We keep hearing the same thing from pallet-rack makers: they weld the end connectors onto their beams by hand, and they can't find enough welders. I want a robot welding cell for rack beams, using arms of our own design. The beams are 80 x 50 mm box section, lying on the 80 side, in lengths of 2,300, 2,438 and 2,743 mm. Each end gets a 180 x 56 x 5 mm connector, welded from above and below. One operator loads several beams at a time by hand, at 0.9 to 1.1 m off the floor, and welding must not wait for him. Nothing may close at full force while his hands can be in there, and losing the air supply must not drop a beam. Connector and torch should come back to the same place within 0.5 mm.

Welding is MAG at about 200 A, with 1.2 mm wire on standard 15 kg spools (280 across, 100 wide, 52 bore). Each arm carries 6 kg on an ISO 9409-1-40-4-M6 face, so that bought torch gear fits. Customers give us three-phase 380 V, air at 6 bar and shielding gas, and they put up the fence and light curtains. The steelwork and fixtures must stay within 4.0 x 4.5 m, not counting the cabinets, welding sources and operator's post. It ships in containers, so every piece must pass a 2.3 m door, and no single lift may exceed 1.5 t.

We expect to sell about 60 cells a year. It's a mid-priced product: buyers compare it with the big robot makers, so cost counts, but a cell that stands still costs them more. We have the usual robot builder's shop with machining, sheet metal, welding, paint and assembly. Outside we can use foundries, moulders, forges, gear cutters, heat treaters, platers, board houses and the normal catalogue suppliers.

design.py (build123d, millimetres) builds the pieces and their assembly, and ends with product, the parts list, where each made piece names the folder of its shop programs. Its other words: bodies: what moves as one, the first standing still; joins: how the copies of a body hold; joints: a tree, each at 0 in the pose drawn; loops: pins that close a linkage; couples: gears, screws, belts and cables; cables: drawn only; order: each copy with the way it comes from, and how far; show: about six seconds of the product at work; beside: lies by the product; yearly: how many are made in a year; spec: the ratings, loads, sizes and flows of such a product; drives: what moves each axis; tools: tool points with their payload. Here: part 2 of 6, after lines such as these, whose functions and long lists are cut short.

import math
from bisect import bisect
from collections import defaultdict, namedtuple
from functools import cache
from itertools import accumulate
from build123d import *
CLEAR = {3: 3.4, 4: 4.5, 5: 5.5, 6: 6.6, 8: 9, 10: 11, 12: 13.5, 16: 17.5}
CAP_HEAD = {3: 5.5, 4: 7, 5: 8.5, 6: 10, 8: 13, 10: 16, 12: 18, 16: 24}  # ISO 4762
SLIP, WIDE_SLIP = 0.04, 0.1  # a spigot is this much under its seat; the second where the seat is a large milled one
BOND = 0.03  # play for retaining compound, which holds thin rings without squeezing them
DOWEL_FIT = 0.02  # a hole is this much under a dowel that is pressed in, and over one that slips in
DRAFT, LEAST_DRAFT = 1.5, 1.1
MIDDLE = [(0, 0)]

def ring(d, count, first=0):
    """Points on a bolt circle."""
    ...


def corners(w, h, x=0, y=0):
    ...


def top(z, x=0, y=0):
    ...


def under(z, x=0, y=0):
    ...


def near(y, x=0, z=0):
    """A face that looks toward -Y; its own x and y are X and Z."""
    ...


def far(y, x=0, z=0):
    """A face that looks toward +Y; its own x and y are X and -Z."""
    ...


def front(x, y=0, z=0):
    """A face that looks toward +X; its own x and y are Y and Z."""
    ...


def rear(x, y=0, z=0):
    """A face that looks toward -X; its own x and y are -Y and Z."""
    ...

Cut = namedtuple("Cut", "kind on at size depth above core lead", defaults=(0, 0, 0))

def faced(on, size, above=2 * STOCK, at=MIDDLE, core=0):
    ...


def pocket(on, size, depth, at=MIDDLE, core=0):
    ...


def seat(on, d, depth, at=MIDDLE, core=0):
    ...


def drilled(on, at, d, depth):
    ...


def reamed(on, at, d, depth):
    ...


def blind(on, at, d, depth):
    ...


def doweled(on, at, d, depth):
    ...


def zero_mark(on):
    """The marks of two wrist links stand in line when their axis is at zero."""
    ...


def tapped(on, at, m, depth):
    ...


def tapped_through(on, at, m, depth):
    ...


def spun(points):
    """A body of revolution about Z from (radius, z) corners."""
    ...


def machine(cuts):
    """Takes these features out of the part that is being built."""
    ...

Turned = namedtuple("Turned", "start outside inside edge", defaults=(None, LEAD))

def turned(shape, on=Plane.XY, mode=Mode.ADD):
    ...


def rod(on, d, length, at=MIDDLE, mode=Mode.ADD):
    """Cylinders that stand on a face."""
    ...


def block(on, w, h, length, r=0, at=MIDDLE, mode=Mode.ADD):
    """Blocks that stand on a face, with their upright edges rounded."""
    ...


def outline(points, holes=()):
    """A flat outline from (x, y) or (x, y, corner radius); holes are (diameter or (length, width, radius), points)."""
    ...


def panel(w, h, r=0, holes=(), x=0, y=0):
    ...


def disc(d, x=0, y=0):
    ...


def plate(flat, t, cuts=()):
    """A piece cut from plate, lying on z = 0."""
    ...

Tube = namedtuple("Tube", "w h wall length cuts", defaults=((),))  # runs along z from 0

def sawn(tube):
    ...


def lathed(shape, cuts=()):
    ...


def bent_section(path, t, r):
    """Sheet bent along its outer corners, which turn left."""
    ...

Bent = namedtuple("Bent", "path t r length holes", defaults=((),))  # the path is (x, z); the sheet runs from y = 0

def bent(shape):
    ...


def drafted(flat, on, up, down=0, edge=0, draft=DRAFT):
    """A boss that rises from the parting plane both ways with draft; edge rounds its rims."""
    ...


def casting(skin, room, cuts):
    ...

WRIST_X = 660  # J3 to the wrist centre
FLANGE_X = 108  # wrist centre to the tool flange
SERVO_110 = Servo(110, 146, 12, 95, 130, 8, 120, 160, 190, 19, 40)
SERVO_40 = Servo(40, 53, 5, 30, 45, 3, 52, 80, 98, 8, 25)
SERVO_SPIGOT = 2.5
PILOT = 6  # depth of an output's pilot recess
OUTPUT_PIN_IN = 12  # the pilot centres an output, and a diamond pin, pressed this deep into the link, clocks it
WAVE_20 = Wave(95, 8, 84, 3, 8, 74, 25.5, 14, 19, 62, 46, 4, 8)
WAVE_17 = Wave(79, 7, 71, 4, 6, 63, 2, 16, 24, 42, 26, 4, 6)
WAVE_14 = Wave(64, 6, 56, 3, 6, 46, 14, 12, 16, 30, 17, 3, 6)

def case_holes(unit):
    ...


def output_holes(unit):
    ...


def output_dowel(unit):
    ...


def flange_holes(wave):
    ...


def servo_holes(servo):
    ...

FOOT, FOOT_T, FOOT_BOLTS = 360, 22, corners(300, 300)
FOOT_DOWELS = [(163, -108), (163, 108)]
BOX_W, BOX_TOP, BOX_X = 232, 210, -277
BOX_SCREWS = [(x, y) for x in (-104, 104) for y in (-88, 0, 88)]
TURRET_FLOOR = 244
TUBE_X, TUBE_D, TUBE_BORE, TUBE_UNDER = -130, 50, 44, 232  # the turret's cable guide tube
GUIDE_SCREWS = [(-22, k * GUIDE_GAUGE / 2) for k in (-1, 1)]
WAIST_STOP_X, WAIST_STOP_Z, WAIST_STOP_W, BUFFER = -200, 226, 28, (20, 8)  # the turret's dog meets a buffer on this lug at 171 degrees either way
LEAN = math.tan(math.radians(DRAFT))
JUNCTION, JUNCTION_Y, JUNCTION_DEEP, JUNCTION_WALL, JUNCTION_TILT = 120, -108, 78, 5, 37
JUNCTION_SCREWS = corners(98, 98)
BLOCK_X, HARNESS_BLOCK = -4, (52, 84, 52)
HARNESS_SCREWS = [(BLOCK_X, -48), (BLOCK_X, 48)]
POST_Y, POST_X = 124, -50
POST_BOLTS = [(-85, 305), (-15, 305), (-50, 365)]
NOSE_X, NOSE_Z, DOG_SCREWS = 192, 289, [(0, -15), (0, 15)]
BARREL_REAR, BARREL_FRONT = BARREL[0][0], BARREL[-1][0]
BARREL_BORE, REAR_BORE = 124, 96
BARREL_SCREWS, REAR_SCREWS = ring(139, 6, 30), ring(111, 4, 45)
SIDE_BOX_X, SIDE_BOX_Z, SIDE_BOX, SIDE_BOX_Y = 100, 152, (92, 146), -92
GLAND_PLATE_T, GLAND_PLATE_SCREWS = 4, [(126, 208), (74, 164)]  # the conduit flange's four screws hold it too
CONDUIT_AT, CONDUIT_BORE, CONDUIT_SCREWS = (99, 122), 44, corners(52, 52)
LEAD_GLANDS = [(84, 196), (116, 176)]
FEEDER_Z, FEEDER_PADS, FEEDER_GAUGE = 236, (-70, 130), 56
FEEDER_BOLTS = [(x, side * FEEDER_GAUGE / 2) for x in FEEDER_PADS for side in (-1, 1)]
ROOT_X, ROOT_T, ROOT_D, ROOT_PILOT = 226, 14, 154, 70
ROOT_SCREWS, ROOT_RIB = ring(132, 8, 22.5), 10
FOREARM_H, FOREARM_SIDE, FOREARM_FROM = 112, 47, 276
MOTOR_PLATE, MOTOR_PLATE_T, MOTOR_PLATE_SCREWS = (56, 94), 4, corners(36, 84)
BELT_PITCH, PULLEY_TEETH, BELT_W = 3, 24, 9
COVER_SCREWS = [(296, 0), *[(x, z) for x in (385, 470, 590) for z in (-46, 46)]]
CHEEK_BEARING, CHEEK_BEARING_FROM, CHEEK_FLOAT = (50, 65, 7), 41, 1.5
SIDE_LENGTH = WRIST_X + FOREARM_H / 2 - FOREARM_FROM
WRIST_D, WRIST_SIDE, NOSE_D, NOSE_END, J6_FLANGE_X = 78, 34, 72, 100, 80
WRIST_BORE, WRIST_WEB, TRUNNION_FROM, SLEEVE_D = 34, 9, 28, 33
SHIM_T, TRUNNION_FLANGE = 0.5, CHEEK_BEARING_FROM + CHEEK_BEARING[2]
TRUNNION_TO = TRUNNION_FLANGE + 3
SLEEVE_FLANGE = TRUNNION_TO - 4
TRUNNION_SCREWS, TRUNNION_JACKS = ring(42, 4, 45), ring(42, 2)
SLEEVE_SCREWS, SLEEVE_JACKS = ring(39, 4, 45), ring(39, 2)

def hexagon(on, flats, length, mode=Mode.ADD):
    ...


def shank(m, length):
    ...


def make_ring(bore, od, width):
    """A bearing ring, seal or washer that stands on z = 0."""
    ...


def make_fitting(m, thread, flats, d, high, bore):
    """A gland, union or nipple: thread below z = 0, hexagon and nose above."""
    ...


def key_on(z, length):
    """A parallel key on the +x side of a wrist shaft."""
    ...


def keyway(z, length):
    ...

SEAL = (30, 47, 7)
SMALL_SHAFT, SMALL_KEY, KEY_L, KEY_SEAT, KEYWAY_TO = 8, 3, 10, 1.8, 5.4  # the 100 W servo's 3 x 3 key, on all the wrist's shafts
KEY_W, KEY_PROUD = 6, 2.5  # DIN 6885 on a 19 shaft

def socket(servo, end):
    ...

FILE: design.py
@cache
def make_servo_stator(servo):
    """The flange is on z = 0, and the shaft points down."""
    relief = servo.pcd - CAP_HEAD[servo.screw] - 1
    with BuildPart() as stator:
        with BuildSketch():
            Rectangle(servo.side, servo.side)
            Circle(servo.corner / 2, mode=Mode.INTERSECT)
            with Locations(*servo_holes(servo)):
                Circle(CLEAR[servo.screw] / 2, mode=Mode.SUBTRACT)
        extrude(amount=servo.flange)
        with BuildSketch(top(servo.flange)):
            Rectangle(servo.side, servo.side)
            Rectangle(relief, relief, rotation=45, mode=Mode.INTERSECT)
        extrude(amount=servo.stator - servo.flange)
        rod(under(0), servo.spigot - SLIP, SERVO_SPIGOT)
        socket(servo, servo.stator)
        rod(top(-SERVO_SPIGOT), servo.shaft + 0.1, servo.stator + SERVO_SPIGOT, mode=Mode.SUBTRACT)
        rod(top(servo.flange + 3), servo.side / 2 + 1, servo.stator - 2 * servo.flange - 6, mode=Mode.SUBTRACT)
    return stator.part


@cache
def make_servo_rotor(servo):
    end = -servo.shaft_length
    with BuildPart() as rotor:
        turned(Turned(end, [(servo.shaft - 0.02, servo.flange + 3.5), (servo.side / 2, servo.stator - servo.flange - 3.5), (servo.shaft, servo.brake + 8)]))
        if servo.shaft > 10:
            block(top(end + 2), 2 * KEY_PROUD, KEY_W, 28, at=[(servo.shaft / 2, 0)])
            rod(top(end), 6, 18, mode=Mode.SUBTRACT)
        else:
            key_on(end + 10, 16)
    return rotor.part


@cache
def make_servo_brake(servo):
    return lathed(Turned(servo.stator, [(0.94 * servo.side, servo.brake)], [(servo.shaft + 0.1, servo.brake)], 1))


@cache
def make_servo_encoder(servo):
    with BuildPart() as encoder:
        turned(Turned(servo.brake, [(0.74 * servo.side, servo.encoder)], [(servo.shaft + 1, servo.brake + 9), (0, servo.encoder)], servo.side / 40))
        socket(servo, servo.encoder)
    return encoder.part


INPUT_D, INPUT_BORE, INPUT_BELOW, INPUT_SCREW = 20, 32, 73, 45


@cache
def make_cycloid_case(unit):
    shape = Turned(PILOT + 2, [(unit.nose, unit.flange_from), (unit.od, unit.flange_to), (unit.spigot - SLIP, unit.end)], [(unit.output - 13.9, unit.end - 1.8), (INPUT_BORE, unit.end)])
    return lathed(shape, [drilled(top(unit.flange_to), case_holes(unit), CLEAR[unit.screw], unit.flange_to - unit.flange_from)])


def output_taps(unit):
    return [tapped(under(0), output_holes(unit), unit.out_screw, 2 * unit.out_screw + 1)]


@cache
def make_cycloid_output(unit):
    return lathed(Turned(0, [(unit.output - SLIP, PILOT + 1.5), (unit.output - 14, unit.end - 2)], [(INPUT_BORE, unit.end - 2)]),
                  [*output_taps(unit), doweled(under(0), output_dowel(unit), 8 + DOWEL_FIT, OUTPUT_PIN_IN + 1)])


@cache
def make_input_gear():
    """z = 0 is the servo's flange."""
    shaft, end = SERVO_110.shaft, -SERVO_110.shaft_length
    with BuildPart() as gear:
        turned(Turned(-INPUT_BELOW, [(INPUT_D, end - 6), (SEAL[0], -6)], [(CLEAR[6], end), (shaft, -6)]))
        block(top(end), 2 * KEY_PROUD + 0.4, KEY_W, -end - 6, at=[(shaft / 2, 0)], mode=Mode.SUBTRACT)
    return gear.part


GREASE_ROOM, O_RING_CORD, O_RING_DEEP = 8, 2, 1.6


def cup_shape(unit):
    floor = unit.end + GREASE_ROOM
    return Turned(unit.flange_to, [(unit.od, unit.seat), (unit.cup - WIDE_SLIP, unit.motor_face)],
                  [(unit.spigot + 5.4, unit.flange_to + O_RING_DEEP), (unit.spigot, floor), (SEAL[1], floor + SEAL[2]), (SEAL[0] + 6, unit.motor_face - 3), (unit.servo.spigot, unit.motor_face)])


def grease_ports(unit):
    """Far enough from the servo for a grease gun's 15 mm coupler."""
    r = min(unit.servo.side / 2 + 9, unit.spigot / 2 - 2)
    return [(0, r), (0, -r)]


GREASE_PIPE = 210  # brings J1's nipple up out of the turret
PIPE_TAP = [tapped(top(GREASE_PIPE), MIDDLE, 6, 8)]


def make_grease_pipe():
    with BuildPart() as pipe:
        turned(Turned(-6, [(6, 0), (8, GREASE_PIPE - 12)], edge=0))
        hexagon(top(GREASE_PIPE - 12), 9, 12)
        machine([drilled(top(GREASE_PIPE), MIDDLE, 3, GREASE_PIPE + 6), *PIPE_TAP])
    return pipe.part


def cup_cuts(unit):
    face = top(unit.motor_face)
    return [tapped(face, servo_holes(unit.servo), unit.servo.screw, 2 * unit.servo.screw), tapped(face, grease_ports(unit), 6, 8),
            drilled(face, grease_ports(unit), 3, unit.motor_face - unit.end - GREASE_ROOM),
            drilled(under(unit.flange_to), case_holes(unit), CLEAR[unit.screw], unit.seat - unit.flange_to)]


@cache
def make_motor_cup(unit):
    return lathed(cup_shape(unit), cup_cuts(unit))


HOLLOW_BORE, HOLLOW_END, HOLLOW_END_Z = 21, 34, -31.5
HOLLOW_SCREWS = ring(27.5, 4)
GENERATOR_HUB = 16


@cache
def make_wave_housing(wave):
    shape = Turned(-wave.depth, [(wave.body - SLIP, 0), (wave.od, wave.flange), (wave.body - SLIP, wave.nose)],
                   [({WAVE_20: 26, WAVE_17: SMALL_SHAFT, WAVE_14: GENERATOR_HUB}[wave] + 0.1, 0), (wave.output + 0.1, wave.nose)], 0.4)
    return lathed(shape, [drilled(top(wave.flange), flange_holes(wave), CLEAR[wave.screw], wave.flange)])


def wave_taps(wave):
    return [tapped(top(wave.face), output_holes(wave), wave.out_screw, 2 * wave.out_screw + 0.5)]


@cache
def make_wave_output(wave):
    bore = [(26.1, wave.face)] if wave is WAVE_20 else [(24.4, 6.2), (0, wave.face)]
    return lathed(Turned(0.2, [(wave.output - SLIP, wave.face)], bore, 0.4), wave_taps(wave))


HOLLOW_TAPS = [Cut("tap through", under(HOLLOW_END_Z), HOLLOW_SCREWS, 3, 5.5)]


@cache
def make_hollow_input():
    return lathed(Turned(HOLLOW_END_Z, [(HOLLOW_END - SLIP, HOLLOW_END_Z + 5.8), (26, WAVE_20.face - 1)], [(HOLLOW_BORE, WAVE_20.face - 1)], 0.3), HOLLOW_TAPS)


@cache
def make_wave_input(length):
    with BuildPart() as shaft:
        turned(Turned(-length, [(SMALL_SHAFT - 0.02, 0.4), (24, 6)], edge=0.4))
        key_on(PULLEY_W / 2 - length, KEY_L)
    return shaft.part


def make_wave_generator():
    """Its keyed hub slides on the shaft."""
    with BuildPart() as hub:
        turned(Turned(-22, [(GENERATOR_HUB, 0.4), (24, 6)], [(SMALL_SHAFT, -8), (0, 6)], 0.4))
        keyway(-22, 14)
    return hub.part


# ---------------------------------------------------------------- J4: z runs along the forearm's X
J4_SEAT_X, J4_MOTOR_X, SEAM_X, SEAM_W, SEAM_D = 194, 139, 208, 6, 144
J4_MODULE, J4_WHEEL, J4_PINION, BACKLASH = 1, 48, 24, 0.08
J4_OFFSET = J4_MODULE * (J4_WHEEL + J4_PINION) / 2
J4_GEAR_X, J4_GEAR_W, PINION_HUB = J4_SEAT_X + HOLLOW_END_Z - 8, 10, 8
J4_OUTPUT_X = J4_SEAT_X + WAVE_20.face
# The fixed cable tube is bonded into the gearcase, and a lip seal in the hub runs on it: together they shut the grease room off from elbow and forearm.
# Its 18 bore is 40% filled by the J5 and J6 leads and the forearm's earth lead
CABLE_TUBE, CABLE_TUBE_WALL, CABLE_TUBE_LENGTH, TUBE_SEAL = 20, 1, 96, (20, 35, 7)
TUBE_SEAL_X = J4_OUTPUT_X + 1
GEARCASE_SINK, HUB_SINK = 10, 5
GEARCASE = Turned(J4_MOTOR_X, [(116, BARREL_FRONT - 22), (BARREL_BORE - WIDE_SLIP, BARREL_FRONT), (ROOT_D, SEAM_X)],
                  [(CABLE_TUBE + BOND, J4_MOTOR_X + 10), (WAVE_20.body, J4_SEAT_X), (WAVE_20.od + 1, SEAM_X)])
J4_MOTOR_FACE = under(J4_MOTOR_X, 0, J4_OFFSET)
J4_GREASE_X, J4_GREASE_ANGLE, J4_VENT_ANGLE = 187, 78, 258  # a plugged way down to the pinion; opposite it, a plugged outlet for air and spent grease
GEARCASE_CUTS = [pocket(top(SEAM_X), 11, GEARCASE_SINK, BARREL_SCREWS), drilled(top(SEAM_X - GEARCASE_SINK), BARREL_SCREWS, CLEAR[6], SEAM_X - GEARCASE_SINK - BARREL_FRONT),
                 tapped(top(J4_SEAT_X), flange_holes(WAVE_20), 3, 9), pocket(top(J4_SEAT_X), 12, WAVE_20.depth + 4, ring(WAVE_20.body - 6, 1, J4_VENT_ANGLE)),
                 seat(J4_MOTOR_FACE, SERVO_40.spigot, 28), tapped(J4_MOTOR_FACE, servo_holes(SERVO_40), 3, 6.5)]
J4_PLUGS = [Plane(Rot(0, 0, angle) * front(ROOT_D / 2, 0, J4_GREASE_X).location) for angle in (J4_GREASE_ANGLE, J4_VENT_ANGLE)]
GEARCASE_HOLES = [*[cut for on, depth in zip(J4_PLUGS, (32, 39)) for cut in (tapped(on, MIDDLE, 6, 8), blind(on, MIDDLE, 3, depth))],
                  blind(under(J4_MOTOR_X + 28), ring(90, 1, -J4_GREASE_ANGLE), 3, J4_GREASE_X - J4_MOTOR_X - 26), zero_mark(front(ROOT_D / 2, 0, SEAM_X - 4))]
J4_HUB = Turned(J4_OUTPUT_X - 3, [(SEAM_D, SEAM_X + SEAM_W), (ROOT_D, ROOT_X), (ROOT_PILOT - SLIP, ROOT_X + 3)], [(WAVE_20.output, J4_OUTPUT_X), (TUBE_SEAL[1], TUBE_SEAL_X + TUBE_SEAL[2]), (24, ROOT_X + 3)])
J4_HUB_CUTS = [pocket(top(ROOT_X + 3), 8, HUB_SINK, output_holes(WAVE_20)), drilled(top(ROOT_X + 3 - HUB_SINK), output_holes(WAVE_20), CLEAR[4], ROOT_X + 3 - HUB_SINK - J4_OUTPUT_X),
               tapped_through(top(ROOT_X), ROOT_SCREWS, 6, ROOT_X - J4_HUB.start)]
J4_HUB_MARK = zero_mark(front(ROOT_D / 2, 0, SEAM_X + SEAM_W + 4))
WHEEL_BLANK = Turned(0, [(J4_MODULE * (J4_WHEEL + 2), J4_GEAR_W)], [(HOLLOW_BORE, J4_GEAR_W - 2), (HOLLOW_END, J4_GEAR_W)], 0.3)
WHEEL_CUTS = [drilled(under(0), HOLLOW_SCREWS, CLEAR[3], J4_GEAR_W - 2)]
PINION_BLANK = Turned(-PINION_HUB, [(20, 0), (J4_MODULE * (J4_PINION + 2), J4_GEAR_W)], [(SMALL_SHAFT, J4_GEAR_W)], 0.3)
PINION_CUTS = [tapped_through(front(10, 0, -PINION_HUB / 2), MIDDLE, 3, 7)]


def half_tooth(module, teeth, r, backlash):
    """Half the angle that an involute tooth fills at radius r."""
    base, involute = module * teeth / 2 * math.cos(math.radians(20)), lambda a: math.tan(a) - a
    return (math.pi / 2 - backlash / module) / teeth + involute(math.radians(20)) - involute(math.acos(min(1, base / r)))


def cut_teeth(module, teeth, width):
    radii = [module * (teeth / 2 + h) for h in (-1.25, -0.7, 0.2, 1.1)]
    root, low, middle, tip = [(r * math.cos(a), r * math.sin(a)) for r in radii for a in [math.pi / teeth - half_tooth(module, teeth, r, BACKLASH)]]
    flank = [Edge.make_line(root, low), Edge.make_three_point_arc(low, middle, tip)]
    gap = Face(Wire([*flank, Edge.make_line(tip, (tip[0], -tip[1])), *[e.mirror(Plane.XZ) for e in flank], Edge.make_line((root[0], -root[1]), root)]))
    with PolarLocations(0, teeth, 180 / teeth):
        add(Solid.extrude(gap, (0, 0, width)), mode=Mode.SUBTRACT)


def make_j4_gearcase():
    return lathed(GEARCASE, GEARCASE_CUTS + GEARCASE_HOLES)


def make_j4_hub():
    return lathed(J4_HUB, [*J4_HUB_CUTS, J4_HUB_MARK])


def make_dust_seal():
    """As sold: 2% under the hub, with a lip that stands 0.7 beyond the gearcase's face."""
    r, out = SEAM_D / 2 - 1.5, ROOT_D / 2 - 0.5
    with BuildPart() as seal:
        add(spun([(r, 1), (out - 1.5, 1), (out - 0.5, -0.7), (out, -0.7), (out, SEAM_W), (r, SEAM_W)]))
    return seal.part


def make_j4_wheel():
    with BuildPart() as wheel:
        turned(WHEEL_BLANK)
        cut_teeth(J4_MODULE, J4_WHEEL, J4_GEAR_W)
        machine(WHEEL_CUTS)
    return wheel.part


def make_j4_pinion():
    with BuildPart() as pinion:
        turned(PINION_BLANK)
        cut_teeth(J4_MODULE, J4_PINION, J4_GEAR_W)
        keyway(-PINION_HUB, PINION_HUB + J4_GEAR_W)
        machine(PINION_CUTS)
    return pinion.part


def make_cable_tube():
    return lathed(Turned(0, [(CABLE_TUBE, CABLE_TUBE_LENGTH)], [(CABLE_TUBE - 2 * CABLE_TUBE_WALL, CABLE_TUBE_LENGTH)], 0.3))


# ---------------------------------------------------------------- J5 and J6
PULLEY_OD, PULLEY_W, BELT_Y, BELT_T = 22.16, 12, 64, 1.2  # HTD 3M
MITRE_MODULE, MITRE_TEETH, MITRE_FACE, MITRE_BACK, MITRE_SCREW_Z = 1.5, 20, 6, 27, 22.5
MITRE_SHAFT_FROM = 12
SHAFT_BEARING = (8, 22, 7)  # 608
TRUNNION = Turned(TRUNNION_FROM, [(CHEEK_BEARING[0] - BOND, TRUNNION_FLANGE), (CHEEK_BEARING[0] + 4, TRUNNION_TO)],
                  [(SHAFT_BEARING[1] + BOND, TRUNNION_FROM + SHAFT_BEARING[2]), (19, TRUNNION_TO - SHAFT_BEARING[2]), (SHAFT_BEARING[1] + BOND, TRUNNION_TO)])
TRUNNION_CUTS = [drilled(top(TRUNNION_TO), TRUNNION_SCREWS, CLEAR[4], TRUNNION_TO - TRUNNION_FROM), tapped_through(top(TRUNNION_TO), TRUNNION_JACKS, 4, TRUNNION_TO - TRUNNION_FROM)]
TRUNNION_SHIM = (disc(CHEEK_BEARING[0] - 0.6) - disc(WRIST_BORE + 0.5) - [disc(CLEAR[4], *at) for at in TRUNNION_SCREWS + TRUNNION_JACKS]).face()
MITRE_SHAFT = Turned(MITRE_SHAFT_FROM, [(SMALL_SHAFT - BOND, MITRE_BACK), (11, TRUNNION_FROM), (SMALL_SHAFT - BOND, BELT_Y + PULLEY_W / 2)], edge=0.3)
MITRE_KEYS = (20, BELT_Y - 1)
MITRE_SHAFT_CUTS = [pocket(front(SMALL_SHAFT / 2), (SMALL_KEY, KEY_L, SMALL_KEY / 2 - 0.05), KEY_SEAT, [(0, z) for z in MITRE_KEYS])]
SLEEVE_FLANGE_D = WAVE_14.body - 0.6
INPUT_SLEEVE = TRUNNION._replace(outside=[(SLEEVE_D - SLIP, SLEEVE_FLANGE), (SLEEVE_FLANGE_D, TRUNNION_TO)])  # carries the driven mitre gear's shaft as the trunnion carries the driver's
SLEEVE_CUTS = [drilled(top(TRUNNION_TO), SLEEVE_SCREWS, CLEAR[3], TRUNNION_TO - SLEEVE_FLANGE), tapped_through(top(TRUNNION_TO), SLEEVE_JACKS, 3, TRUNNION_TO - SLEEVE_FLANGE)]
SLEEVE_SHIM = (disc(SLEEVE_FLANGE_D) - disc(SLEEVE_D + 0.4) - [disc(CLEAR[3], *at) for at in SLEEVE_SCREWS + SLEEVE_JACKS]).face()
J6_OUTPUT_X = J6_FLANGE_X + WAVE_14.face
TOOL_RECESS, TOOL_RECESS_DEEP, TOOL_BOLTS, TOOL_DOWEL = 25, 7, ring(40, 4, 45), (0, 20)  # ISO 9409-1-40-4-M6
TOOL_FLANGE = Turned(J6_OUTPUT_X - 2, [(63, FLANGE_X)], [(WAVE_14.output, J6_OUTPUT_X), (6, FLANGE_X - TOOL_RECESS_DEEP), (TOOL_RECESS, FLANGE_X)])
TOOL_FLANGE_CUTS = [drilled(top(FLANGE_X - TOOL_RECESS_DEEP), output_holes(WAVE_14), CLEAR[3], FLANGE_X - TOOL_RECESS_DEEP - J6_OUTPUT_X),
                    tapped(top(FLANGE_X), TOOL_BOLTS, 6, 8.5), reamed(top(FLANGE_X), [TOOL_DOWEL], 6, FLANGE_X - TOOL_FLANGE.start)]
TOOL_FLANGE_MARK = zero_mark(front(TOOL_FLANGE.outside[0][0] / 2, 0, FLANGE_X - 4))
MOTOR_PLATE_FLAT = panel(*MOTOR_PLATE, 4, [(SERVO_40.spigot + 0.3, MIDDLE), ((8.5, CLEAR[4], 2.2), MOTOR_PLATE_SCREWS)])
MOTOR_PLATE_CUTS = [tapped_through(top(MOTOR_PLATE_T), servo_holes(SERVO_40), 3, MOTOR_PLATE_T)]
PULLEY_TAP = [tapped_through(front(PULLEY_OD / 2), MIDDLE, 3, 8)]
MITRE_TAP = [tapped_through(front(10, 0, MITRE_SCREW_Z), MIDDLE, 3, 7)]


def make_trunnion():
    return lathed(TRUNNION, TRUNNION_CUTS)


def make_input_sleeve():
    return lathed(INPUT_SLEEVE, SLEEVE_CUTS)


CHEEK_RACE, CHEEK_BALL = 57.5, 4


def make_cheek_inner_ring():
    """Its row of balls is one ridge"""
    with BuildPart() as inner:
        add(make_ring(CHEEK_BEARING[0], CHEEK_RACE, CHEEK_BEARING[2]))
        with Locations(top(CHEEK_BEARING[2] / 2)):
            Torus(CHEEK_RACE / 2, CHEEK_BALL / 2)
    return inner.part


def make_cheek_outer_ring():
    with BuildPart() as outer:
        add(make_ring(CHEEK_RACE + 0.1, *CHEEK_BEARING[1:]))
        with Locations(top(CHEEK_BEARING[2] / 2)):
            Torus(CHEEK_RACE / 2, CHEEK_BALL / 2 + 0.05, mode=Mode.SUBTRACT)
    return outer.part


def make_shim(flat):
    return plate(flat, SHIM_T)


def make_mitre_shaft():
    return lathed(MITRE_SHAFT, MITRE_SHAFT_CUTS)


def make_tool_flange():
    return lathed(TOOL_FLANGE, [*TOOL_FLANGE_CUTS, TOOL_FLANGE_MARK])


def make_motor_plate():
    return plate(MOTOR_PLATE_FLAT, MOTOR_PLATE_T, MOTOR_PLATE_CUTS)


def make_pulley():
    half = PULLEY_W / 2
    with BuildPart() as pulley:
        turned(Turned(-half, [(26, 1 - half), (PULLEY_OD, half - 1), (26, half)], [(SMALL_SHAFT, half)], 0))
        rod(top(1 - half), 1.9, PULLEY_W - 2, ring(PULLEY_OD - 0.7, PULLEY_TEETH, 180 / PULLEY_TEETH), Mode.SUBTRACT)
        keyway(-half, PULLEY_W)
        machine(PULLEY_TAP)
    return pulley.part


def make_belt(motor_x):
    """Drawn from the wrist centre backward; the teeth are left off"""
    span = WRIST_X - motor_x
    with BuildPart() as belt:
        with BuildSketch(top(-BELT_W / 2, -span / 2)):
            SlotCenterToCenter(span, PULLEY_OD + 2 * BELT_T)
            SlotCenterToCenter(span, PULLEY_OD, mode=Mode.SUBTRACT)
        extrude(amount=BELT_W)
    return belt.part


def make_mitre_gear():
    """The cones' tip is the origin."""
    r, s = MITRE_MODULE * MITRE_TEETH / 2, math.sqrt(0.5)
    toe, root, teeth = 1 - MITRE_FACE * s / r, -1.25 * MITRE_MODULE * s, MITRE_TEETH / s
    flank = [(r + h * s, (r / s + h) * half_tooth(MITRE_MODULE, teeth, r / s + h, 0.2), r - h * s) for h in (MITRE_MODULE * k for k in (-1.5, -0.6, 0.2, 0.95))]
    heel = [Vector(x, y, z) for x, y, z in flank] + [Vector(x, -y, z) for x, y, z in flank[::-1]]
    with BuildPart() as gear:
        add(spun([(SMALL_SHAFT / 2, toe * (r - root) - 0.2), (toe * (r + root) - 0.2, toe * (r - root) - 0.2), (toe * (r + root), toe * (r - root)), (r + root + 0.1, r - root + 0.1),
                  (r + root - 1.5, r - root + 1.8), (10, r - root + 1.8), (10, MITRE_BACK), (SMALL_SHAFT / 2, MITRE_BACK)]))
        tooth = Solid.make_loft([Wire.make_polygon([p * f for p in heel]) for f in (toe + 0.01, 1)], True)
        with PolarLocations(0, MITRE_TEETH):
            add(tooth)
        keyway(0, MITRE_BACK)
        machine(MITRE_TAP)
    return gear.part


# ================================================================ ARM: covers and fittings
COVER_FROM, COVER_H, COVER_DEEP, COVER_WALL, COVER_SEAT, COVER_STOCK = 280, 108, 32, 4, 10, 5.5
COVER_SKIRT, COVER_BEVEL = 15, 45  # an upright skirt, then a bevel all round a flat crown
COVER_CUTS = [faced(under(0), (SIDE_LENGTH + 30, COVER_H + 16, 11), at=[(FOREARM_FROM + SIDE_LENGTH / 2, 0)]), drilled(under(0), COVER_SCREWS, CLEAR[4], COVER_SEAT),
              pocket(top(COVER_DEEP), 8, COVER_DEEP - COVER_SEAT, COVER_SCREWS)]


def cover_outline(inset):
    r, end = COVER_H / 2 - inset, WRIST_X + COVER_H / 2 - inset
    return outline([(COVER_FROM + inset, -r, 36 - inset), (end, -r, r - 0.5), (end, r, r - 0.5), (COVER_FROM + inset, r, 36 - inset)])


def cover_body(inset):
    """z = 0 is the rim."""
    skirt = COVER_SKIRT - inset * math.tan(math.radians(COVER_BEVEL / 2))
    with BuildPart(mode=Mode.PRIVATE) as body:
        add(drafted(cover_outline(inset), top(-COVER_STOCK), skirt + COVER_STOCK))
        add(drafted(cover_outline(inset + (skirt + COVER_STOCK) * LEAN), top(skirt), COVER_DEEP - inset - skirt, edge=3, draft=COVER_BEVEL))
    return body.part


@cache
def cover_skin():
    return cover_body(0)


@cache
def cover_room():
    deep = COVER_DEEP + COVER_STOCK
    with BuildPart() as hollow:
        add(cover_body(COVER_WALL))
        for x, y in COVER_SCREWS:
            boss = panel(12, 24, 5.9, x=x, y=y + math.copysign(6, y)) if y else panel(34, 12, 5.9, x=x - 11)
            add(Solid.extrude_taper(Pos(0, 0, -COVER_STOCK) * boss, (0, 0, deep), -DRAFT), mode=Mode.SUBTRACT)
    return hollow.part


def make_forearm_cover():
    return casting(cover_skin(), cover_room(), COVER_CUTS)


TUBE_TOP = TURRET_FLOOR + 28
GUIDE_TUBE = Turned(TUBE_UNDER, [(TUBE_D, TURRET_FLOOR - 3), (TUBE_D + 6, TURRET_FLOOR), (TUBE_D - SLIP, TUBE_TOP)], [(TUBE_BORE, TUBE_TOP)])
GUIDE_T, GUIDE_W, GUIDE_HOLE, GUIDE_UP, GUIDE_FROM = 3, 58, 42, 36, GUIDE_SCREWS[0][0]
CABLE_GUIDE = Bent([(-10, 0), (-GUIDE_FROM, 0), (-GUIDE_FROM, GUIDE_UP + GUIDE_W / 2)], GUIDE_T, 3, GUIDE_W,
                   [drilled(top(GUIDE_T, -GUIDE_FROM, GUIDE_W / 2), GUIDE_SCREWS, CLEAR[6], GUIDE_T), drilled(front(-GUIDE_FROM, GUIDE_W / 2, GUIDE_UP), MIDDLE, GUIDE_HOLE, GUIDE_T)])
DOG_T, DOG_TIP = 16, WAIST_STOP_Z - 12 - NOSE_Z  # its square finger bears the drive's peak torque, and bends in a crash before the castings suffer
DOG_FLAT = outline([(k * x, z, r) for k in (1, -1) for x, z, r in ((DOG_T / 2, DOG_TIP, 2), (DOG_T / 2, -39, 8), (18, -29, 4), (18, 29, 4))[::k]])
DOG_CUTS = [drilled(top(DOG_T), DOG_SCREWS, CLEAR[12], DOG_T)]
REAR_CAP_T, LID_T = 4, 4
REAR_CAP_FLAT = panel(124, 124, 61.9, [(CLEAR[4], REAR_SCREWS)])
JUNCTION_LID_FLAT = panel(JUNCTION, JUNCTION, 1.5 * JUNCTION_WALL, [(CLEAR[5], JUNCTION_SCREWS)])
GLAND_PLATE_FLAT = panel(SIDE_BOX[0] - 6, SIDE_BOX[1] - 6, 11, [(CONDUIT_BORE, [CONDUIT_AT]), (CLEAR[4], [*GLAND_PLATE_SCREWS, *[(CONDUIT_AT[0] + x, CONDUIT_AT[1] + z) for x, z in CONDUIT_SCREWS]])], SIDE_BOX_X, SIDE_BOX_Z)
GLAND_PLATE_CUTS = [tapped_through(top(GLAND_PLATE_T), LEAD_GLANDS, 20, GLAND_PLATE_T)]
JUNCTION_MOUTH, JUNCTION_GLAND = front(JUNCTION / 2, -16, JUNCTION_DEEP / 2), front(JUNCTION / 2, 34, 46)
JUNCTION_BUSH, EARTH_BUSH = front(JUNCTION / 2, 34, 18), (3.5, 8, JUNCTION_WALL + 1, 11, 1.5)  # for the lower arm's earth lead

JUNCTION_TUBE = Tube(JUNCTION, JUNCTION, JUNCTION_WALL, JUNCTION_DEEP, [pocket(JUNCTION_MOUTH, CONDUIT_BORE, JUNCTION_WALL + 1), tapped_through(JUNCTION_MOUTH, CONDUIT_SCREWS, 4, JUNCTION_WALL),
                                                                        tapped_through(JUNCTION_GLAND, MIDDLE, 20, JUNCTION_WALL), drilled(JUNCTION_BUSH, MIDDLE, EARTH_BUSH[1], JUNCTION_WALL)])
CONDUIT_D, CONDUIT_FLANGE_T, CONDUIT_COLLAR = 42.5, 6, 18  # NW 36

CONNECTOR_T = 5
PLUGS, PLUG_WINDOW, PLUG_SCREWS = [(-6, -22), (56, -22)], (35, 60, 3), corners(32, 83)  # Han 10 B: power, then signals
CODE_PIN = (15, 30)  # right on the power socket and left on the signal socket, so that neither takes the other's plug
BASE_GLAND, GAS_INLET, DRAIN = (-45, 68), (36, 68), (74, 68)
DRAIN_PORT_H, DRAIN_RING, DRAIN_THREAD = 16, (8, 11.5, 1), 8  # J1's drain is shut by a screw plug on a copper ring, which comes out only while grease is pumped in
EARTH_AT = (25, -68)
BOARD_AT, BOARD, BOARD_T, BOARD_POSTS, STANDOFF = (-62, -20), (54, 104), 1.6, corners(44, 94), 10
BOARD_PLUG, CELLS, CELL_PEGS = (0, 45), [(-10, 14), (10, 14)], [(6, -2.75), (-6, -49.25)]  # AA holders and their fixing holes
BOARD_HOLES = [(BOARD_AT[0] + x, BOARD_AT[1] + y) for x, y in BOARD_POSTS]
PLUG_HOLES = [(x + u, y + v) for x, y in PLUGS for u, v in PLUG_SCREWS]
CONNECTOR_FLAT = panel(BOX_W - 6, BOX_TOP - 6, 8, [(CLEAR[5], BOX_SCREWS), (PLUG_WINDOW, PLUGS)])
CONNECTOR_CUTS = [tapped_through(top(CONNECTOR_T), at, m, CONNECTOR_T) for at, m in ((PLUG_HOLES, 4), (BOARD_HOLES, 3), ([BASE_GLAND], 20), ([GAS_INLET, DRAIN], 12), ([EARTH_AT], 5))]


def make_guide_tube():
    return lathed(GUIDE_TUBE)


def make_tube_sleeve():
    return lathed(Turned(TUBE_UNDER - 2, [(TUBE_D - 1, TUBE_UNDER), (TUBE_BORE, TUBE_TOP), (TUBE_D - 1, TUBE_TOP + 2)], [(TUBE_BORE - 2, TUBE_TOP + 2)], 0.4))


def make_cable_guide():
    return bent(CABLE_GUIDE)


def make_stop_dog():
    return plate(DOG_FLAT, DOG_T, DOG_CUTS)


def make_guide_grommet():
    return lathed(Turned(-2, [(GUIDE_HOLE + 6, 0), (GUIDE_HOLE, GUIDE_T), (GUIDE_HOLE + 6, GUIDE_T + 2)], [(GUIDE_HOLE - 3, GUIDE_T + 2)]))


def make_rear_cap():
    return plate(REAR_CAP_FLAT, REAR_CAP_T)


def make_junction_lid():
    return plate(JUNCTION_LID_FLAT, LID_T)


def make_gland_plate():
    return plate(GLAND_PLATE_FLAT, GLAND_PLATE_T, GLAND_PLATE_CUTS)


def make_junction_box():
    return sawn(JUNCTION_TUBE)


def make_harness_block():
    w, length, high = HARNESS_BLOCK
    with BuildPart() as modules:
        extrude(panel(w, 106, 3, [(CLEAR[4], HARNESS_SCREWS)], BLOCK_X), 3)
        block(top(3, BLOCK_X), w, length, high - 3, 3)
    return modules.part


def make_conduit_flange():
    with BuildPart() as flange:
        extrude(panel(66, 66, 5, [(CLEAR[4], CONDUIT_SCREWS)]), CONDUIT_FLANGE_T)
        turned(Turned(-JUNCTION_WALL - 1, [(CONDUIT_BORE - 0.4, 0), (CONDUIT_D + 8, CONDUIT_COLLAR)]))
        rod(top(0), CONDUIT_D + 1, CONDUIT_COLLAR, mode=Mode.SUBTRACT)
        rod(under(0), CONDUIT_BORE - 6, JUNCTION_WALL + 1, mode=Mode.SUBTRACT)
    return flange.part


def make_connector_plate():
    return plate(CONNECTOR_FLAT, CONNECTOR_T, CONNECTOR_CUTS)


def make_base_socket(side):
    with BuildPart() as housing:
        extrude(panel(43, 93, 4, [(CLEAR[4], PLUG_SCREWS)]), 4)
        block(top(4), 43, 73, 24, 5)
        block(under(0), 33, 57, CONNECTOR_T + 8, 3)
        block(top(14), 52, 12, 20, 2, [(0, -24), (0, 24)])
        block(top(28), 43, 73, 6, mode=Mode.SUBTRACT)
        rod(top(28), 5, 12, [(side * CODE_PIN[0], CODE_PIN[1])])
    return housing.part


def make_base_plug(side):
    with BuildPart() as hood:
        block(top(28), 43, 73, 56, 5)
        fillet(hood.edges().group_by(Axis.Z)[-1], 4)
        hexagon(top(84), 36, 9)
        turned(Turned(9, [(33, 28)], [(0, 22), (18, 28)], 2), top(84))
        rod(top(28), 5.4, 13, [(side * CODE_PIN[0], CODE_PIN[1])], Mode.SUBTRACT)
    return hood.part


def make_drain_port():
    """The hose is pushed in behind; the front has only the plug's thread, and takes no gas hose."""
    with BuildPart() as port:
        add(make_fitting(12, 9, 17, 16, DRAIN_PORT_H, 6))
        rod(under(DRAIN_PORT_H), 8, DRAIN_THREAD + 2, mode=Mode.SUBTRACT)
    return port.part


def make_drain_plug():
    """DIN 908 M8 x 1."""
    with BuildPart() as plug:
        add(spun([*shank(8, DRAIN_THREAD), (6, 0), (6, 2.6), (5.6, 3), (0, 3)]))
        hexagon(under(3), 4, 5, Mode.SUBTRACT)
    return plug.part


def make_battery_board():
    return plate(panel(*BOARD, 0, [(3.2, BOARD_POSTS), (2.6, [(x + u, y + v) for x, y in CELLS for u, v in CELL_PEGS])]), BOARD_T)


def make_standoff():
    with BuildPart() as post:
        hexagon(top(0), 5.5, STANDOFF)
        rod(under(0), 3, 5)
        rod(under(STANDOFF), 3, 7, mode=Mode.SUBTRACT)
    return post.part


# ================================================================ ARM: wire and torch
POST_W, POST_FROM, POST_TO, POST_T, SPOOL_Z = 120, 282, 586, 8, 446
SPOOL_D, SPOOL_W, SPOOL_BORE, SPOOL_FROM = 280, 100, 52, 30
COIL_FULL, COIL_EMPTY = SPOOL_D - 16, 190
LINER_X, LINER_ARM_W, LINER_FITTING = 100, 36, 24
LINER_Y, LINER_Z = POST_Y + POST_T + SPOOL_FROM + SPOOL_W / 2, SPOOL_Z - (COIL_FULL + COIL_EMPTY) / 4  # the inlet lies on the coil's tangent, midway between the flanges
LINER_FACE = front(LINER_X + POST_T, LINER_Y, LINER_Z)
POST_BACK, POST_FRONT, POST_REACH = POST_X - POST_W / 2, POST_X + POST_W / 2, LINER_X + 2 * POST_T
POST_FLAT = outline([(POST_BACK, POST_FROM, 6), (POST_FRONT, POST_FROM, 6), (POST_REACH, LINER_Z - 24, 6), (POST_REACH, LINER_Z + 24, 6), (POST_FRONT, LINER_Z + 24, 12), (POST_FRONT, POST_TO, 6), (POST_BACK, POST_TO, 6)],
                    [(CLEAR[10], POST_BOLTS), (CLEAR[12], [(POST_X, SPOOL_Z)])])
LINER_ARM_FLAT = outline([(y, k * LINER_ARM_W / 2, *r) for k in (-1, 1) for y, *r in ((POST_Y + POST_T - LINER_Y,), (LINER_ARM_W / 2, 12))[::-k]])
LINER_ARM_CUTS = [tapped_through(top(POST_T), MIDDLE, 12, POST_T)]
SPINDLE_TAP = [tapped(under(0), MIDDLE, 12, 24)]


def make_spool_post():
    return plate(POST_FLAT, POST_T)


def make_liner_arm():
    return plate(LINER_ARM_FLAT, POST_T, LINER_ARM_CUTS)


def make_spindle():
    """The fixed pin of the spool hub."""
    return lathed(Turned(0, [(60, SPOOL_FROM - 10), (24, SPOOL_FROM + SPOOL_W), (34, SPOOL_FROM + SPOOL_W + 6)]), SPINDLE_TAP)


def make_spool_hub():
    end = SPOOL_FROM + SPOOL_W
    return lathed(Turned(SPOOL_FROM - 10, [(100, SPOOL_FROM), (SPOOL_BORE - 0.4, end + 14)], [(24.1, end), (36, end + 14)]))


def make_spool_nut():
    return lathed(Turned(SPOOL_FROM + SPOOL_W, [(80, SPOOL_FROM + SPOOL_W + 14)], [(SPOOL_BORE - 0.4, SPOOL_FROM + SPOOL_W + 14)], 1))


def make_spool():
    with BuildPart() as spool:
        turned(Turned(0, [(SPOOL_D, 7), (COIL_EMPTY, SPOOL_W - 7), (SPOOL_D, SPOOL_W)], [(SPOOL_BORE, SPOOL_W)], 1))
        with BuildSketch(top(SPOOL_W - 4)):
            Circle(SPOOL_D / 2 - 8)
            Circle(44, mode=Mode.SUBTRACT)
            with PolarLocations(90, 16):
                Rectangle(100, 4, mode=Mode.SUBTRACT)
        extrude(amount=4, mode=Mode.SUBTRACT)
    return spool.part


def make_wire_coil():
    return lathed(Turned(7, [(COIL_FULL, SPOOL_W - 7)], [(COIL_EMPTY, SPOOL_W - 7)], 0))


SHELF_FROM, SHELF_TO, SHELF_NEAR, SHELF_FAR, SHELF_T = -125, 174, -108, 68, 12
SHELF_TOP = FEEDER_Z + SHELF_T
FEEDER_SCREWS, GUARD_SCREWS = corners(120, 146, 32, -19), [(-36, FEEDER_Z + 6), (136, FEEDER_Z + 6)]
GUARD_FRONT_SCREWS = [(y, FEEDER_Z + 6) for y in (-70, 50)]
SHELF_FLAT = panel(SHELF_TO - SHELF_FROM, SHELF_FAR - SHELF_NEAR, 6, [], (SHELF_FROM + SHELF_TO) / 2, (SHELF_NEAR + SHELF_FAR) / 2)
SHELF_CUTS = [drilled(top(SHELF_T), FEEDER_BOLTS, CLEAR[6], SHELF_T), tapped_through(top(SHELF_T), FEEDER_SCREWS, 6, SHELF_T),
              tapped(near(SHELF_NEAR), [(x, z - FEEDER_Z) for x, z in GUARD_SCREWS], 5, 10), tapped(front(SHELF_TO), [(y, z - FEEDER_Z) for y, z in GUARD_FRONT_SCREWS], 5, 10)]
WIRE_Y, WIRE_Z, FEEDER_INLET, FEEDER_OUTLET = 34, 362, -44, 172
FEEDER_PLUG = (-112, -42, 318)  # the end of its motor
ROLLS, ROLL_AXLE = [(x, WIRE_Z + side * 19.6) for x in (28, 88) for side in (-1, 1)], 12
GUARD_FROM, GUARD_TO, GUARD_UNDER, GUARD_TOP, GUARD_DEEP, GUARD_T, GUARD_R = -130, 176, 232, 512, 180, 2, 2
GUARD_FRONT_HOLES = [(-z, y - SHELF_NEAR + GUARD_T) for y, z in GUARD_FRONT_SCREWS]
GAS_UNION = (-30, 264)
GAS_HOLE = (-GAS_UNION[1], GAS_UNION[0] - SHELF_NEAR + GUARD_T)
GUARD_PORT, GUARD_PORT_OUT, GUARD_NOTCH = 48, WIRE_Y - SHELF_NEAR + GUARD_T, GUARD_T + GUARD_R + 1.5


def make_feeder_shelf():
    return plate(SHELF_FLAT, SHELF_T, SHELF_CUTS)


def make_feeder_frame():
    """In the elbow's coordinates."""
    with BuildPart() as feeder:
        extrude(top(SHELF_TOP) * panel(144, 164, 6, [(CLEAR[6], FEEDER_SCREWS)], 32, -19), 8)
        extrude(far(0) * outline([(FEEDER_INLET + 8, -SHELF_TOP - 8), (100, -SHELF_TOP - 8), (160, -320), (160, -395), (110, -420), (FEEDER_INLET + 8, -420)]), 18, dir=(0, 1, 0))
        block(near(0, 58, 322), 84, 96, 78, 10)  # worm gear
        turned(Turned(FEEDER_PLUG[0], [(72, 16)], edge=4), front(0, *FEEDER_PLUG[1:]))  # motor
        block(far(18, 58, 411), 124, 18, 26, 4)  # pressure arms
        rod(top(420, 58, 31), 18, 40, [(-48, 0), (48, 0)])
        block(far(18, FEEDER_INLET + 18, WIRE_Z), 36, 26, 28, 3)
        block(far(18, 138, WIRE_Z), 44, 40, 36, 3)
        rod(front(160, WIRE_Y, WIRE_Z), 38, FEEDER_OUTLET - 160)
        rod(rear(FEEDER_OUTLET, WIRE_Y, WIRE_Z), 24, 20, mode=Mode.SUBTRACT)
        rod(near(18), ROLL_AXLE, 14, ROLLS, Mode.SUBTRACT)
    return feeder.part


def make_feeder_rolls():
    with BuildPart() as rolls:
        block(far(18, 58, WIRE_Z), 96, 60, 3, 8)
        for x, z in ROLLS:
            turned(Turned(-12, [(ROLL_AXLE, 3), (38, 24), (14, 30)], edge=1), far(18, x, z))
    return rolls.part


def make_feeder_guard():
    """The side wall lies on z = 0, with x = X and y = -Z of the elbow."""
    with BuildPart() as guard:
        side = bent_section([(GUARD_FROM, 0), (GUARD_TO, 0), (GUARD_TO, GUARD_DEEP)], GUARD_T, GUARD_R)
        extrude(near(GUARD_NOTCH - GUARD_TOP) * side, GUARD_TOP - GUARD_NOTCH - GUARD_UNDER, dir=(0, 1, 0))
        roof = bent_section([(-GUARD_TOP, GUARD_DEEP), (-GUARD_TOP, 0), (20 - GUARD_TOP, 0)], GUARD_T, GUARD_R)
        extrude(front(GUARD_FROM) * roof, GUARD_TO - GUARD_NOTCH - GUARD_FROM, dir=(1, 0, 0))
        machine([drilled(top(GUARD_T), [(x, -z) for x, z in GUARD_SCREWS], CLEAR[5], GUARD_T),
                 drilled(front(GUARD_TO), [(-WIRE_Z, GUARD_PORT_OUT)], GUARD_PORT, GUARD_T), drilled(front(GUARD_TO), GUARD_FRONT_HOLES, CLEAR[5], GUARD_T),
                 drilled(front(GUARD_TO), [GAS_HOLE], 12.5, GUARD_T)])
    return guard.part


PLUG_LENGTH = 165


def make_torch_plug():
    """The central connector with its bend guard; z = 0 is the feeder's socket."""
    with BuildPart() as plug:
        add(spun([(0, -18), (12, -18), (12, 0), (21, 0), (21, 20), (18, 22), (18, 40), (20, 44), (19, 120), (15, PLUG_LENGTH), (0, PLUG_LENGTH)]))
    return plug.part


# The torch's sizes count from the tool flange: x along J6, y toward the crank.
SENSOR_D, SENSOR_L, SENSOR_SINK, HOLDER_T, HOLDER_FOOT = 70, 30, 12, 20, 14
HOLDER_SCREWS, HOLDER_DOWELS, CLAMP_DOWELS = [(0, -16), (0, 8)], [(0, -4), (0, 22)], (-62.5, -48.5)  # with the pin that keys the torch, the dowels fix the tool point
SENSOR_TAPS = [tapped(top(SENSOR_L), HOLDER_SCREWS, 6, 13)]
TORCH_AT, TORCH_TILT, TORCH_D, CLAMP_W, CLAMP_SCREWS = (166, 177), -16, 30, 58, (-22, 22)
CLAMP_BOLTS = (-71, -40)
TORCH = Pos(*TORCH_AT) * Rot(0, 0, TORCH_TILT)
NECK_FROM, NECK_R, NECK_BEND, NECK_STRAIGHT, NOZZLE_L = 34, 70, 50, 68, 80
TORCH_BACK = -86


def on_torch(x, y):
    return tuple((TORCH * Pos(x, y)).position)[:2]


HOLDER_STOCK, BORE_BLANK = 1, TORCH_D - 3  # the holder's two seats are milled, and clamp and cap are bored
HOLDER_FLAT = outline([(SENSOR_L - HOLDER_STOCK, -28), (SENSOR_L + HOLDER_FOOT, -28), (SENSOR_L + HOLDER_FOOT, 28, 8), (58, 46, 8), (56, 58, 6), (80, 82, 20), (101, 128, 4),
                       (*on_torch(-24, -62), 4), on_torch(-24, -78), on_torch(HOLDER_STOCK - HOLDER_T / 2, -78), on_torch(HOLDER_STOCK - HOLDER_T / 2, -33), on_torch(-24, -33), (*on_torch(-24, -48), 4),
                       (107, 145, 3), (108, 154, 6), (92, 158, 6), (63, 94, 30), (SENSOR_L - 2, 62, 10), (SENSOR_L - HOLDER_STOCK, 36)])
HOLDER_SEATS = [pocket(top(HOLDER_T), (14, 78, 6.5), HOLDER_T + 0.5, [(SENSOR_L - 7, 4)]),
                pocket(Plane(TORCH * top(HOLDER_T).location), (14, 60, 6.5), HOLDER_T + 0.5, [(7 - HOLDER_T / 2, sum(CLAMP_BOLTS) / 2)])]
CLAMP_SEAT = Plane(TORCH * front(-HOLDER_T / 2, 0, HOLDER_T / 2).location)
HOLDER_CUTS = [drilled(front(SENSOR_L + HOLDER_FOOT, 0, HOLDER_T / 2), [(y, 0) for _, y in HOLDER_SCREWS], CLEAR[6], HOLDER_FOOT),
               doweled(rear(SENSOR_L, 0, HOLDER_T / 2), [(-y, 0) for _, y in HOLDER_DOWELS], 4 - DOWEL_FIT, 7),
               tapped_through(CLAMP_SEAT, [(y, 0) for y in CLAMP_BOLTS], 6, 24 - HOLDER_T / 2), doweled(CLAMP_SEAT, [(y, 0) for y in CLAMP_DOWELS], 4 - DOWEL_FIT, 7)]
TORCH_BORE = seat(top(HOLDER_T), TORCH_D, HOLDER_T + 0.5, core=BORE_BLANK)
CLAMP_FLAT = outline([(-16, -80, 4), (16, -80, 4), (16, -40, 8), (CLAMP_W / 2, -26, 6), (CLAMP_W / 2, -1), (-CLAMP_W / 2, -1), (-CLAMP_W / 2, -26, 6), (-16, -40, 8)], [(BORE_BLANK, MIDDLE)])
CLAMP_CUTS = [drilled(top(HOLDER_T), [(0, y) for y in CLAMP_BOLTS], CLEAR[6], HOLDER_T), tapped(far(-1, 0, HOLDER_T / 2), [(x, 0) for x in CLAMP_SCREWS], 6, 13),
              doweled(under(0), [(0, -y) for y in CLAMP_DOWELS], 4 + DOWEL_FIT, 7), doweled(far(0.2 - TORCH_D / 2, 0, HOLDER_T / 2), MIDDLE, 4 - DOWEL_FIT, 10)]
CAP_TOP = 24
CAP_FLAT = outline([(-CLAMP_W / 2, 1), (CLAMP_W / 2, 1), (CLAMP_W / 2, CAP_TOP, 2), (-CLAMP_W / 2, CAP_TOP, 2)], [(BORE_BLANK, MIDDLE)])
CAP_CUTS = [drilled(far(CAP_TOP, 0, HOLDER_T / 2), [(x, 0) for x in CLAMP_SCREWS], CLEAR[6], CAP_TOP - 1)]
NOZZLE = Plane(Pos(NECK_FROM, -NECK_R) * Rot(0, 0, -NECK_BEND) * front(NECK_STRAIGHT, NECK_R).location)


def make_collision_sensor():
    face = top(SENSOR_L)
    return lathed(Turned(-3, [(TOOL_RECESS - SLIP, 0), (SENSOR_D, SENSOR_L)], edge=1),
                  [pocket(face, 11, SENSOR_SINK, TOOL_BOLTS), drilled(face, TOOL_BOLTS, CLEAR[6], SENSOR_L), drilled(under(0), [(TOOL_DOWEL[0], -TOOL_DOWEL[1])], 6 + BOND, 9), *SENSOR_TAPS,
                   doweled(face, HOLDER_DOWELS, 4 + DOWEL_FIT, 7)])


def make_torch_holder():
    return plate(HOLDER_FLAT, HOLDER_T, HOLDER_SEATS + HOLDER_CUTS)


def make_torch_clamp():
    return plate(CLAMP_FLAT, HOLDER_T, [TORCH_BORE, *CLAMP_CUTS])


def make_torch_cap():
    return plate(CAP_FLAT, HOLDER_T, [TORCH_BORE, *CAP_CUTS])


def make_torch_body():
    return lathed(Turned(TORCH_BACK, [(30, TORCH_BACK + 14), (38, -HOLDER_T / 2 - 1), (TORCH_D, HOLDER_T / 2 + 3)], edge=1), [doweled(near(-TORCH_D / 2), MIDDLE, 4 + DOWEL_FIT, 4)])


def make_torch_nut():
    with BuildPart() as nut:
        rod(top(HOLDER_T / 2 + 3), 18, NECK_FROM - HOLDER_T / 2 - 3)
        hexagon(top(HOLDER_T / 2 + 5), 24, 13)
    return nut.part


def make_torch_neck():
    with BuildPart() as neck:
        with BuildLine():
            bend = JernArc((NECK_FROM, 0), (1, 0), NECK_R, -NECK_BEND)
            Line(bend @ 1, NOZZLE.origin)
        with BuildSketch(front(NECK_FROM)):
            Circle(8)
        sweep()
    return neck.part


def make_torch_nozzle():
    with BuildPart() as nozzle:
        add(spun([(0, 0), (10, 0), (10, NOZZLE_L - 26), (8, NOZZLE_L), (6.5, NOZZLE_L), (7.5, NOZZLE_L - 26), (3, NOZZLE_L - 26), (3, NOZZLE_L - 2), (0, NOZZLE_L - 2)]))
    return nozzle.part


# ================================================================ CELL: beds and cross frames
# A station's origin is on the floor under the middle of its bed; y runs away from the near end.
ARM_PITCH, STATION_X = 2080, 1200
BED_UNDER, BED_T, BED_W, BED_L = 115, 10, 970, 4040
DECK_W, DECK_H, DECK_T, DECK_L = 800, 80, 6, 3830
BED_TOP = BED_UNDER + BED_T
DECK_TOP = BED_TOP + DECK_H
RIB, RIB_T, RIB_PITCH = 78, 8, 346
RIBS = [(k - 5.5) * RIB_PITCH for k in range(12) if k not in (2, 9)]
BED_FEET = corners(DECK_W + 90, 3480)
CROSS, CROSS_WALL, CROSS_GAUGE, CROSS_L = 80, 4, 550, 2 * STATION_X - DECK_W - 2
CROSS_BOLT_IN, CROSS_NUT = 42, (60, 60, 16)
CROSS_BOLTS = [(side * (DECK_W / 2 + CROSS_BOLT_IN), (end * ARM_PITCH + k * CROSS_GAUGE) / 2) for side in (-1, 1) for end in (-1, 1) for k in (-1, 1)]
ARM_PLATE, ARM_PLATE_T = (660, CROSS_GAUGE + CROSS - 12), 22
ARM_SEAT = 21  # the milled seat under the arm's foot
ARM_FLOOR = DECK_TOP + ARM_SEAT
SPACER_X = 280
BRACKET_X, BRACKET, BRACKET_T, BRACKET_LAP = 338, (124, 108), 15, 24
BRACKET_FOOT = 42  # from the tube
FOOT_D, FOOT_HIGH, FOOT_NUT = 78, 172, (24, 36, 21.5)
PEDESTAL_W, PEDESTAL_D, PEDESTAL_T, PEDESTAL_TOP = 600, 320, 8, 850
TABLE, TABLE_T = (700, 356), 12
PEDESTAL_H = PEDESTAL_TOP - TABLE_T - DECK_TOP
PEDESTAL_Y = DECK_L / 2 - PEDESTAL_D / 2
INNER_Y = DECK_L / 2 - PEDESTAL_D  # the pedestals' inner faces
GUSSET = (92, 460)

BUSH_HOLE, BUSH_BORE, BUSH_L = 22, 17, 12  # rubber cable bushes
RETURN_HOLES, SERVICE_HOLE = [(-47, -1886), (47, -1886)], (0, -1896)  # down the tail pedestal: the welding returns; the air hose and the valve block's lead
SERVICE_PORT = (90, 100)  # where these two leave it
BED_FLAT = panel(BED_W, BED_L, 6, [(BUSH_HOLE, RETURN_HOLES)])
BED_CUTS = [tapped_through(top(BED_T), BED_FEET, 24, BED_T), drilled(top(BED_T), CROSS_BOLTS, CLEAR[16], BED_T)]
AIR_UNIT_Y, AIR_UNIT_SCREWS = 50 - INNER_Y, [(-44, 18), (44, -18)]
DECK_TAPS = [tapped_through(under(0, 0, DECK_L / 2 - AIR_UNIT_Y), AIR_UNIT_SCREWS, 6, DECK_T)]
DECK = Bent([(-DECK_W / 2, DECK_H), (-DECK_W / 2, 0), (DECK_W / 2, 0), (DECK_W / 2, DECK_H)], DECK_T, 8, DECK_L,
            [*DECK_TAPS, drilled(under(0, 0, DECK_L / 2), RETURN_HOLES, BUSH_HOLE + 12, DECK_T)])
BULKHEAD_GAP = 1  # to each flange of the deck; the weld closes it
BULKHEAD_X = DECK_W / 2 - DECK_T - BULKHEAD_GAP
BULKHEAD_FLAT = outline([(-BULKHEAD_X, 0), (BULKHEAD_X, 0), (BULKHEAD_X, DECK_H - DECK_T, 8), (-BULKHEAD_X, DECK_H - DECK_T, 8)])
RIB_FLAT = outline([(0, 0), (RIB, 0), (RIB, 6), (8, RIB - 10), (0, RIB - 10)])
PEDESTAL_FACE_FLAT = panel(PEDESTAL_W, PEDESTAL_H, y=PEDESTAL_H / 2)
PORTED_FACE_FLAT = panel(PEDESTAL_W, PEDESTAL_H, 0, [(BUSH_HOLE, [SERVICE_PORT])], y=PEDESTAL_H / 2)
PEDESTAL_SIDE_FLAT = panel(PEDESTAL_D - 2 * PEDESTAL_T, PEDESTAL_H, y=PEDESTAL_H / 2)
GUSSET_FLAT = outline([(0, 0), (GUSSET[0], 0), (GUSSET[0], 10), (8, GUSSET[1]), (0, GUSSET[1])])
ARM_PLATE_HOLDS = drilled(top(ARM_PLATE_T), corners(420, 420), 9, ARM_PLATE_T)  # tooling holes
ARM_PLATE_FLAT = panel(*ARM_PLATE, 4)
ARM_PLATE_CUTS = [pocket(top(ARM_PLATE_T), (FOOT + 8, FOOT / 2 - BOX_X + 8, 5), ARM_PLATE_T - ARM_SEAT, [(0, (FOOT / 2 + BOX_X) / 2)]),
                  tapped_through(top(ARM_SEAT), FOOT_BOLTS, 16, ARM_SEAT), doweled(top(ARM_SEAT), [(-y, x) for x, y in FOOT_DOWELS], 12 - DOWEL_FIT, 16)]
BRACKET_FLAT, BRACKET_CUTS = panel(*BRACKET, 3, y=BRACKET[1] / 2 - BRACKET_LAP), [tapped_through(top(BRACKET_T), [(0, BRACKET_FOOT)], 24, BRACKET_T)]
CROSS_NUT_FLAT, CROSS_NUT_CUTS = panel(*CROSS_NUT[:2], 2), [tapped_through(top(CROSS_NUT[2]), MIDDLE, 16, CROSS_NUT[2])]
CROSS_BOLT_X = STATION_X - DECK_W / 2 - CROSS_BOLT_IN
CROSS_CUTS = [drilled(near(-CROSS / 2, 0, CROSS_L / 2), [(0, -CROSS_BOLT_X), (0, CROSS_BOLT_X)], CLEAR[16], CROSS_WALL)]
CROSS_TUBE, SPACER_TUBE = Tube(CROSS, CROSS, CROSS_WALL, CROSS_L, CROSS_CUTS), Tube(CROSS, CROSS, CROSS_WALL, CROSS_GAUGE - CROSS)


def make_bed_plate():
    return plate(BED_FLAT, BED_T, BED_CUTS)


def make_deck():
    return bent(DECK)


def make_bulkhead():
    return plate(BULKHEAD_FLAT, RIB_T)


def make_rib():
    return plate(RIB_FLAT, RIB_T)


def make_pedestal_face(flat):
    return plate(flat, PEDESTAL_T)


def make_pedestal_side():
    return plate(PEDESTAL_SIDE_FLAT, PEDESTAL_T)


def make_gusset():
    return plate(GUSSET_FLAT, RIB_T)


def make_cross_tube():
    return sawn(CROSS_TUBE)


def make_spacer_tube():
    return sawn(SPACER_TUBE)


def make_nut_plate():
    return plate(CROSS_NUT_FLAT, CROSS_NUT[2], CROSS_NUT_CUTS)


def make_arm_plate():
    return plate(ARM_PLATE_FLAT, ARM_PLATE_T, [ARM_PLATE_HOLDS, *ARM_PLATE_CUTS])


def make_foot_bracket():
    return plate(BRACKET_FLAT, BRACKET_T, BRACKET_CUTS)


def make_levelling_foot():
    r = FOOT_D / 2
    with BuildPart() as foot:
        add(spun([(0, 0), (r - 2, 0), (r, 3), (r, 17), (r - 5, 25), (20, 38), (15, 46), (12, 48), (12, FOOT_HIGH - 1), (11, FOOT_HIGH), (0, FOOT_HIGH)]))
    return foot.part


# ---------------------------------------------------------------- fixture bearings, drive and covers
BLOCK_H, BLOCK_BOLTS, BLOCK_FOOT, JOURNAL = 57.2, 159, 21, 50  # pillow block UCP210
INSULATION = 4  # laminate under the pillow block and behind the head pad keeps the welding current out of both bearings
BUSH_FLANGE, WASHER_T = 3, 3
PAD_T, TAIL_Y = 21, -1800
AXIS_Z = PEDESTAL_TOP + PAD_T + INSULATION + BLOCK_H
Cover = namedtuple("Cover", "w flat high y0 y1 arch")
TAIL_COVER, HEAD_COVER = Cover(496, 330, 234, -1922, -1765, 76), Cover(532, 366, 259, 1606, 1928, 170)
COVER_T, COVER_LIFT, COVER_SCREW_UP, COVER_SCREW_IN = 2, 6, 13, 36
SOCKET_PLATE, SOCKET_T, SOCKET_X, SOCKET_NOTCH = (130, 90), 5, -170, (112, 60)  # it stands on the table, so that the cover lifts off free of leads
SOCKET_Y = HEAD_COVER.y1 - COVER_T - 1
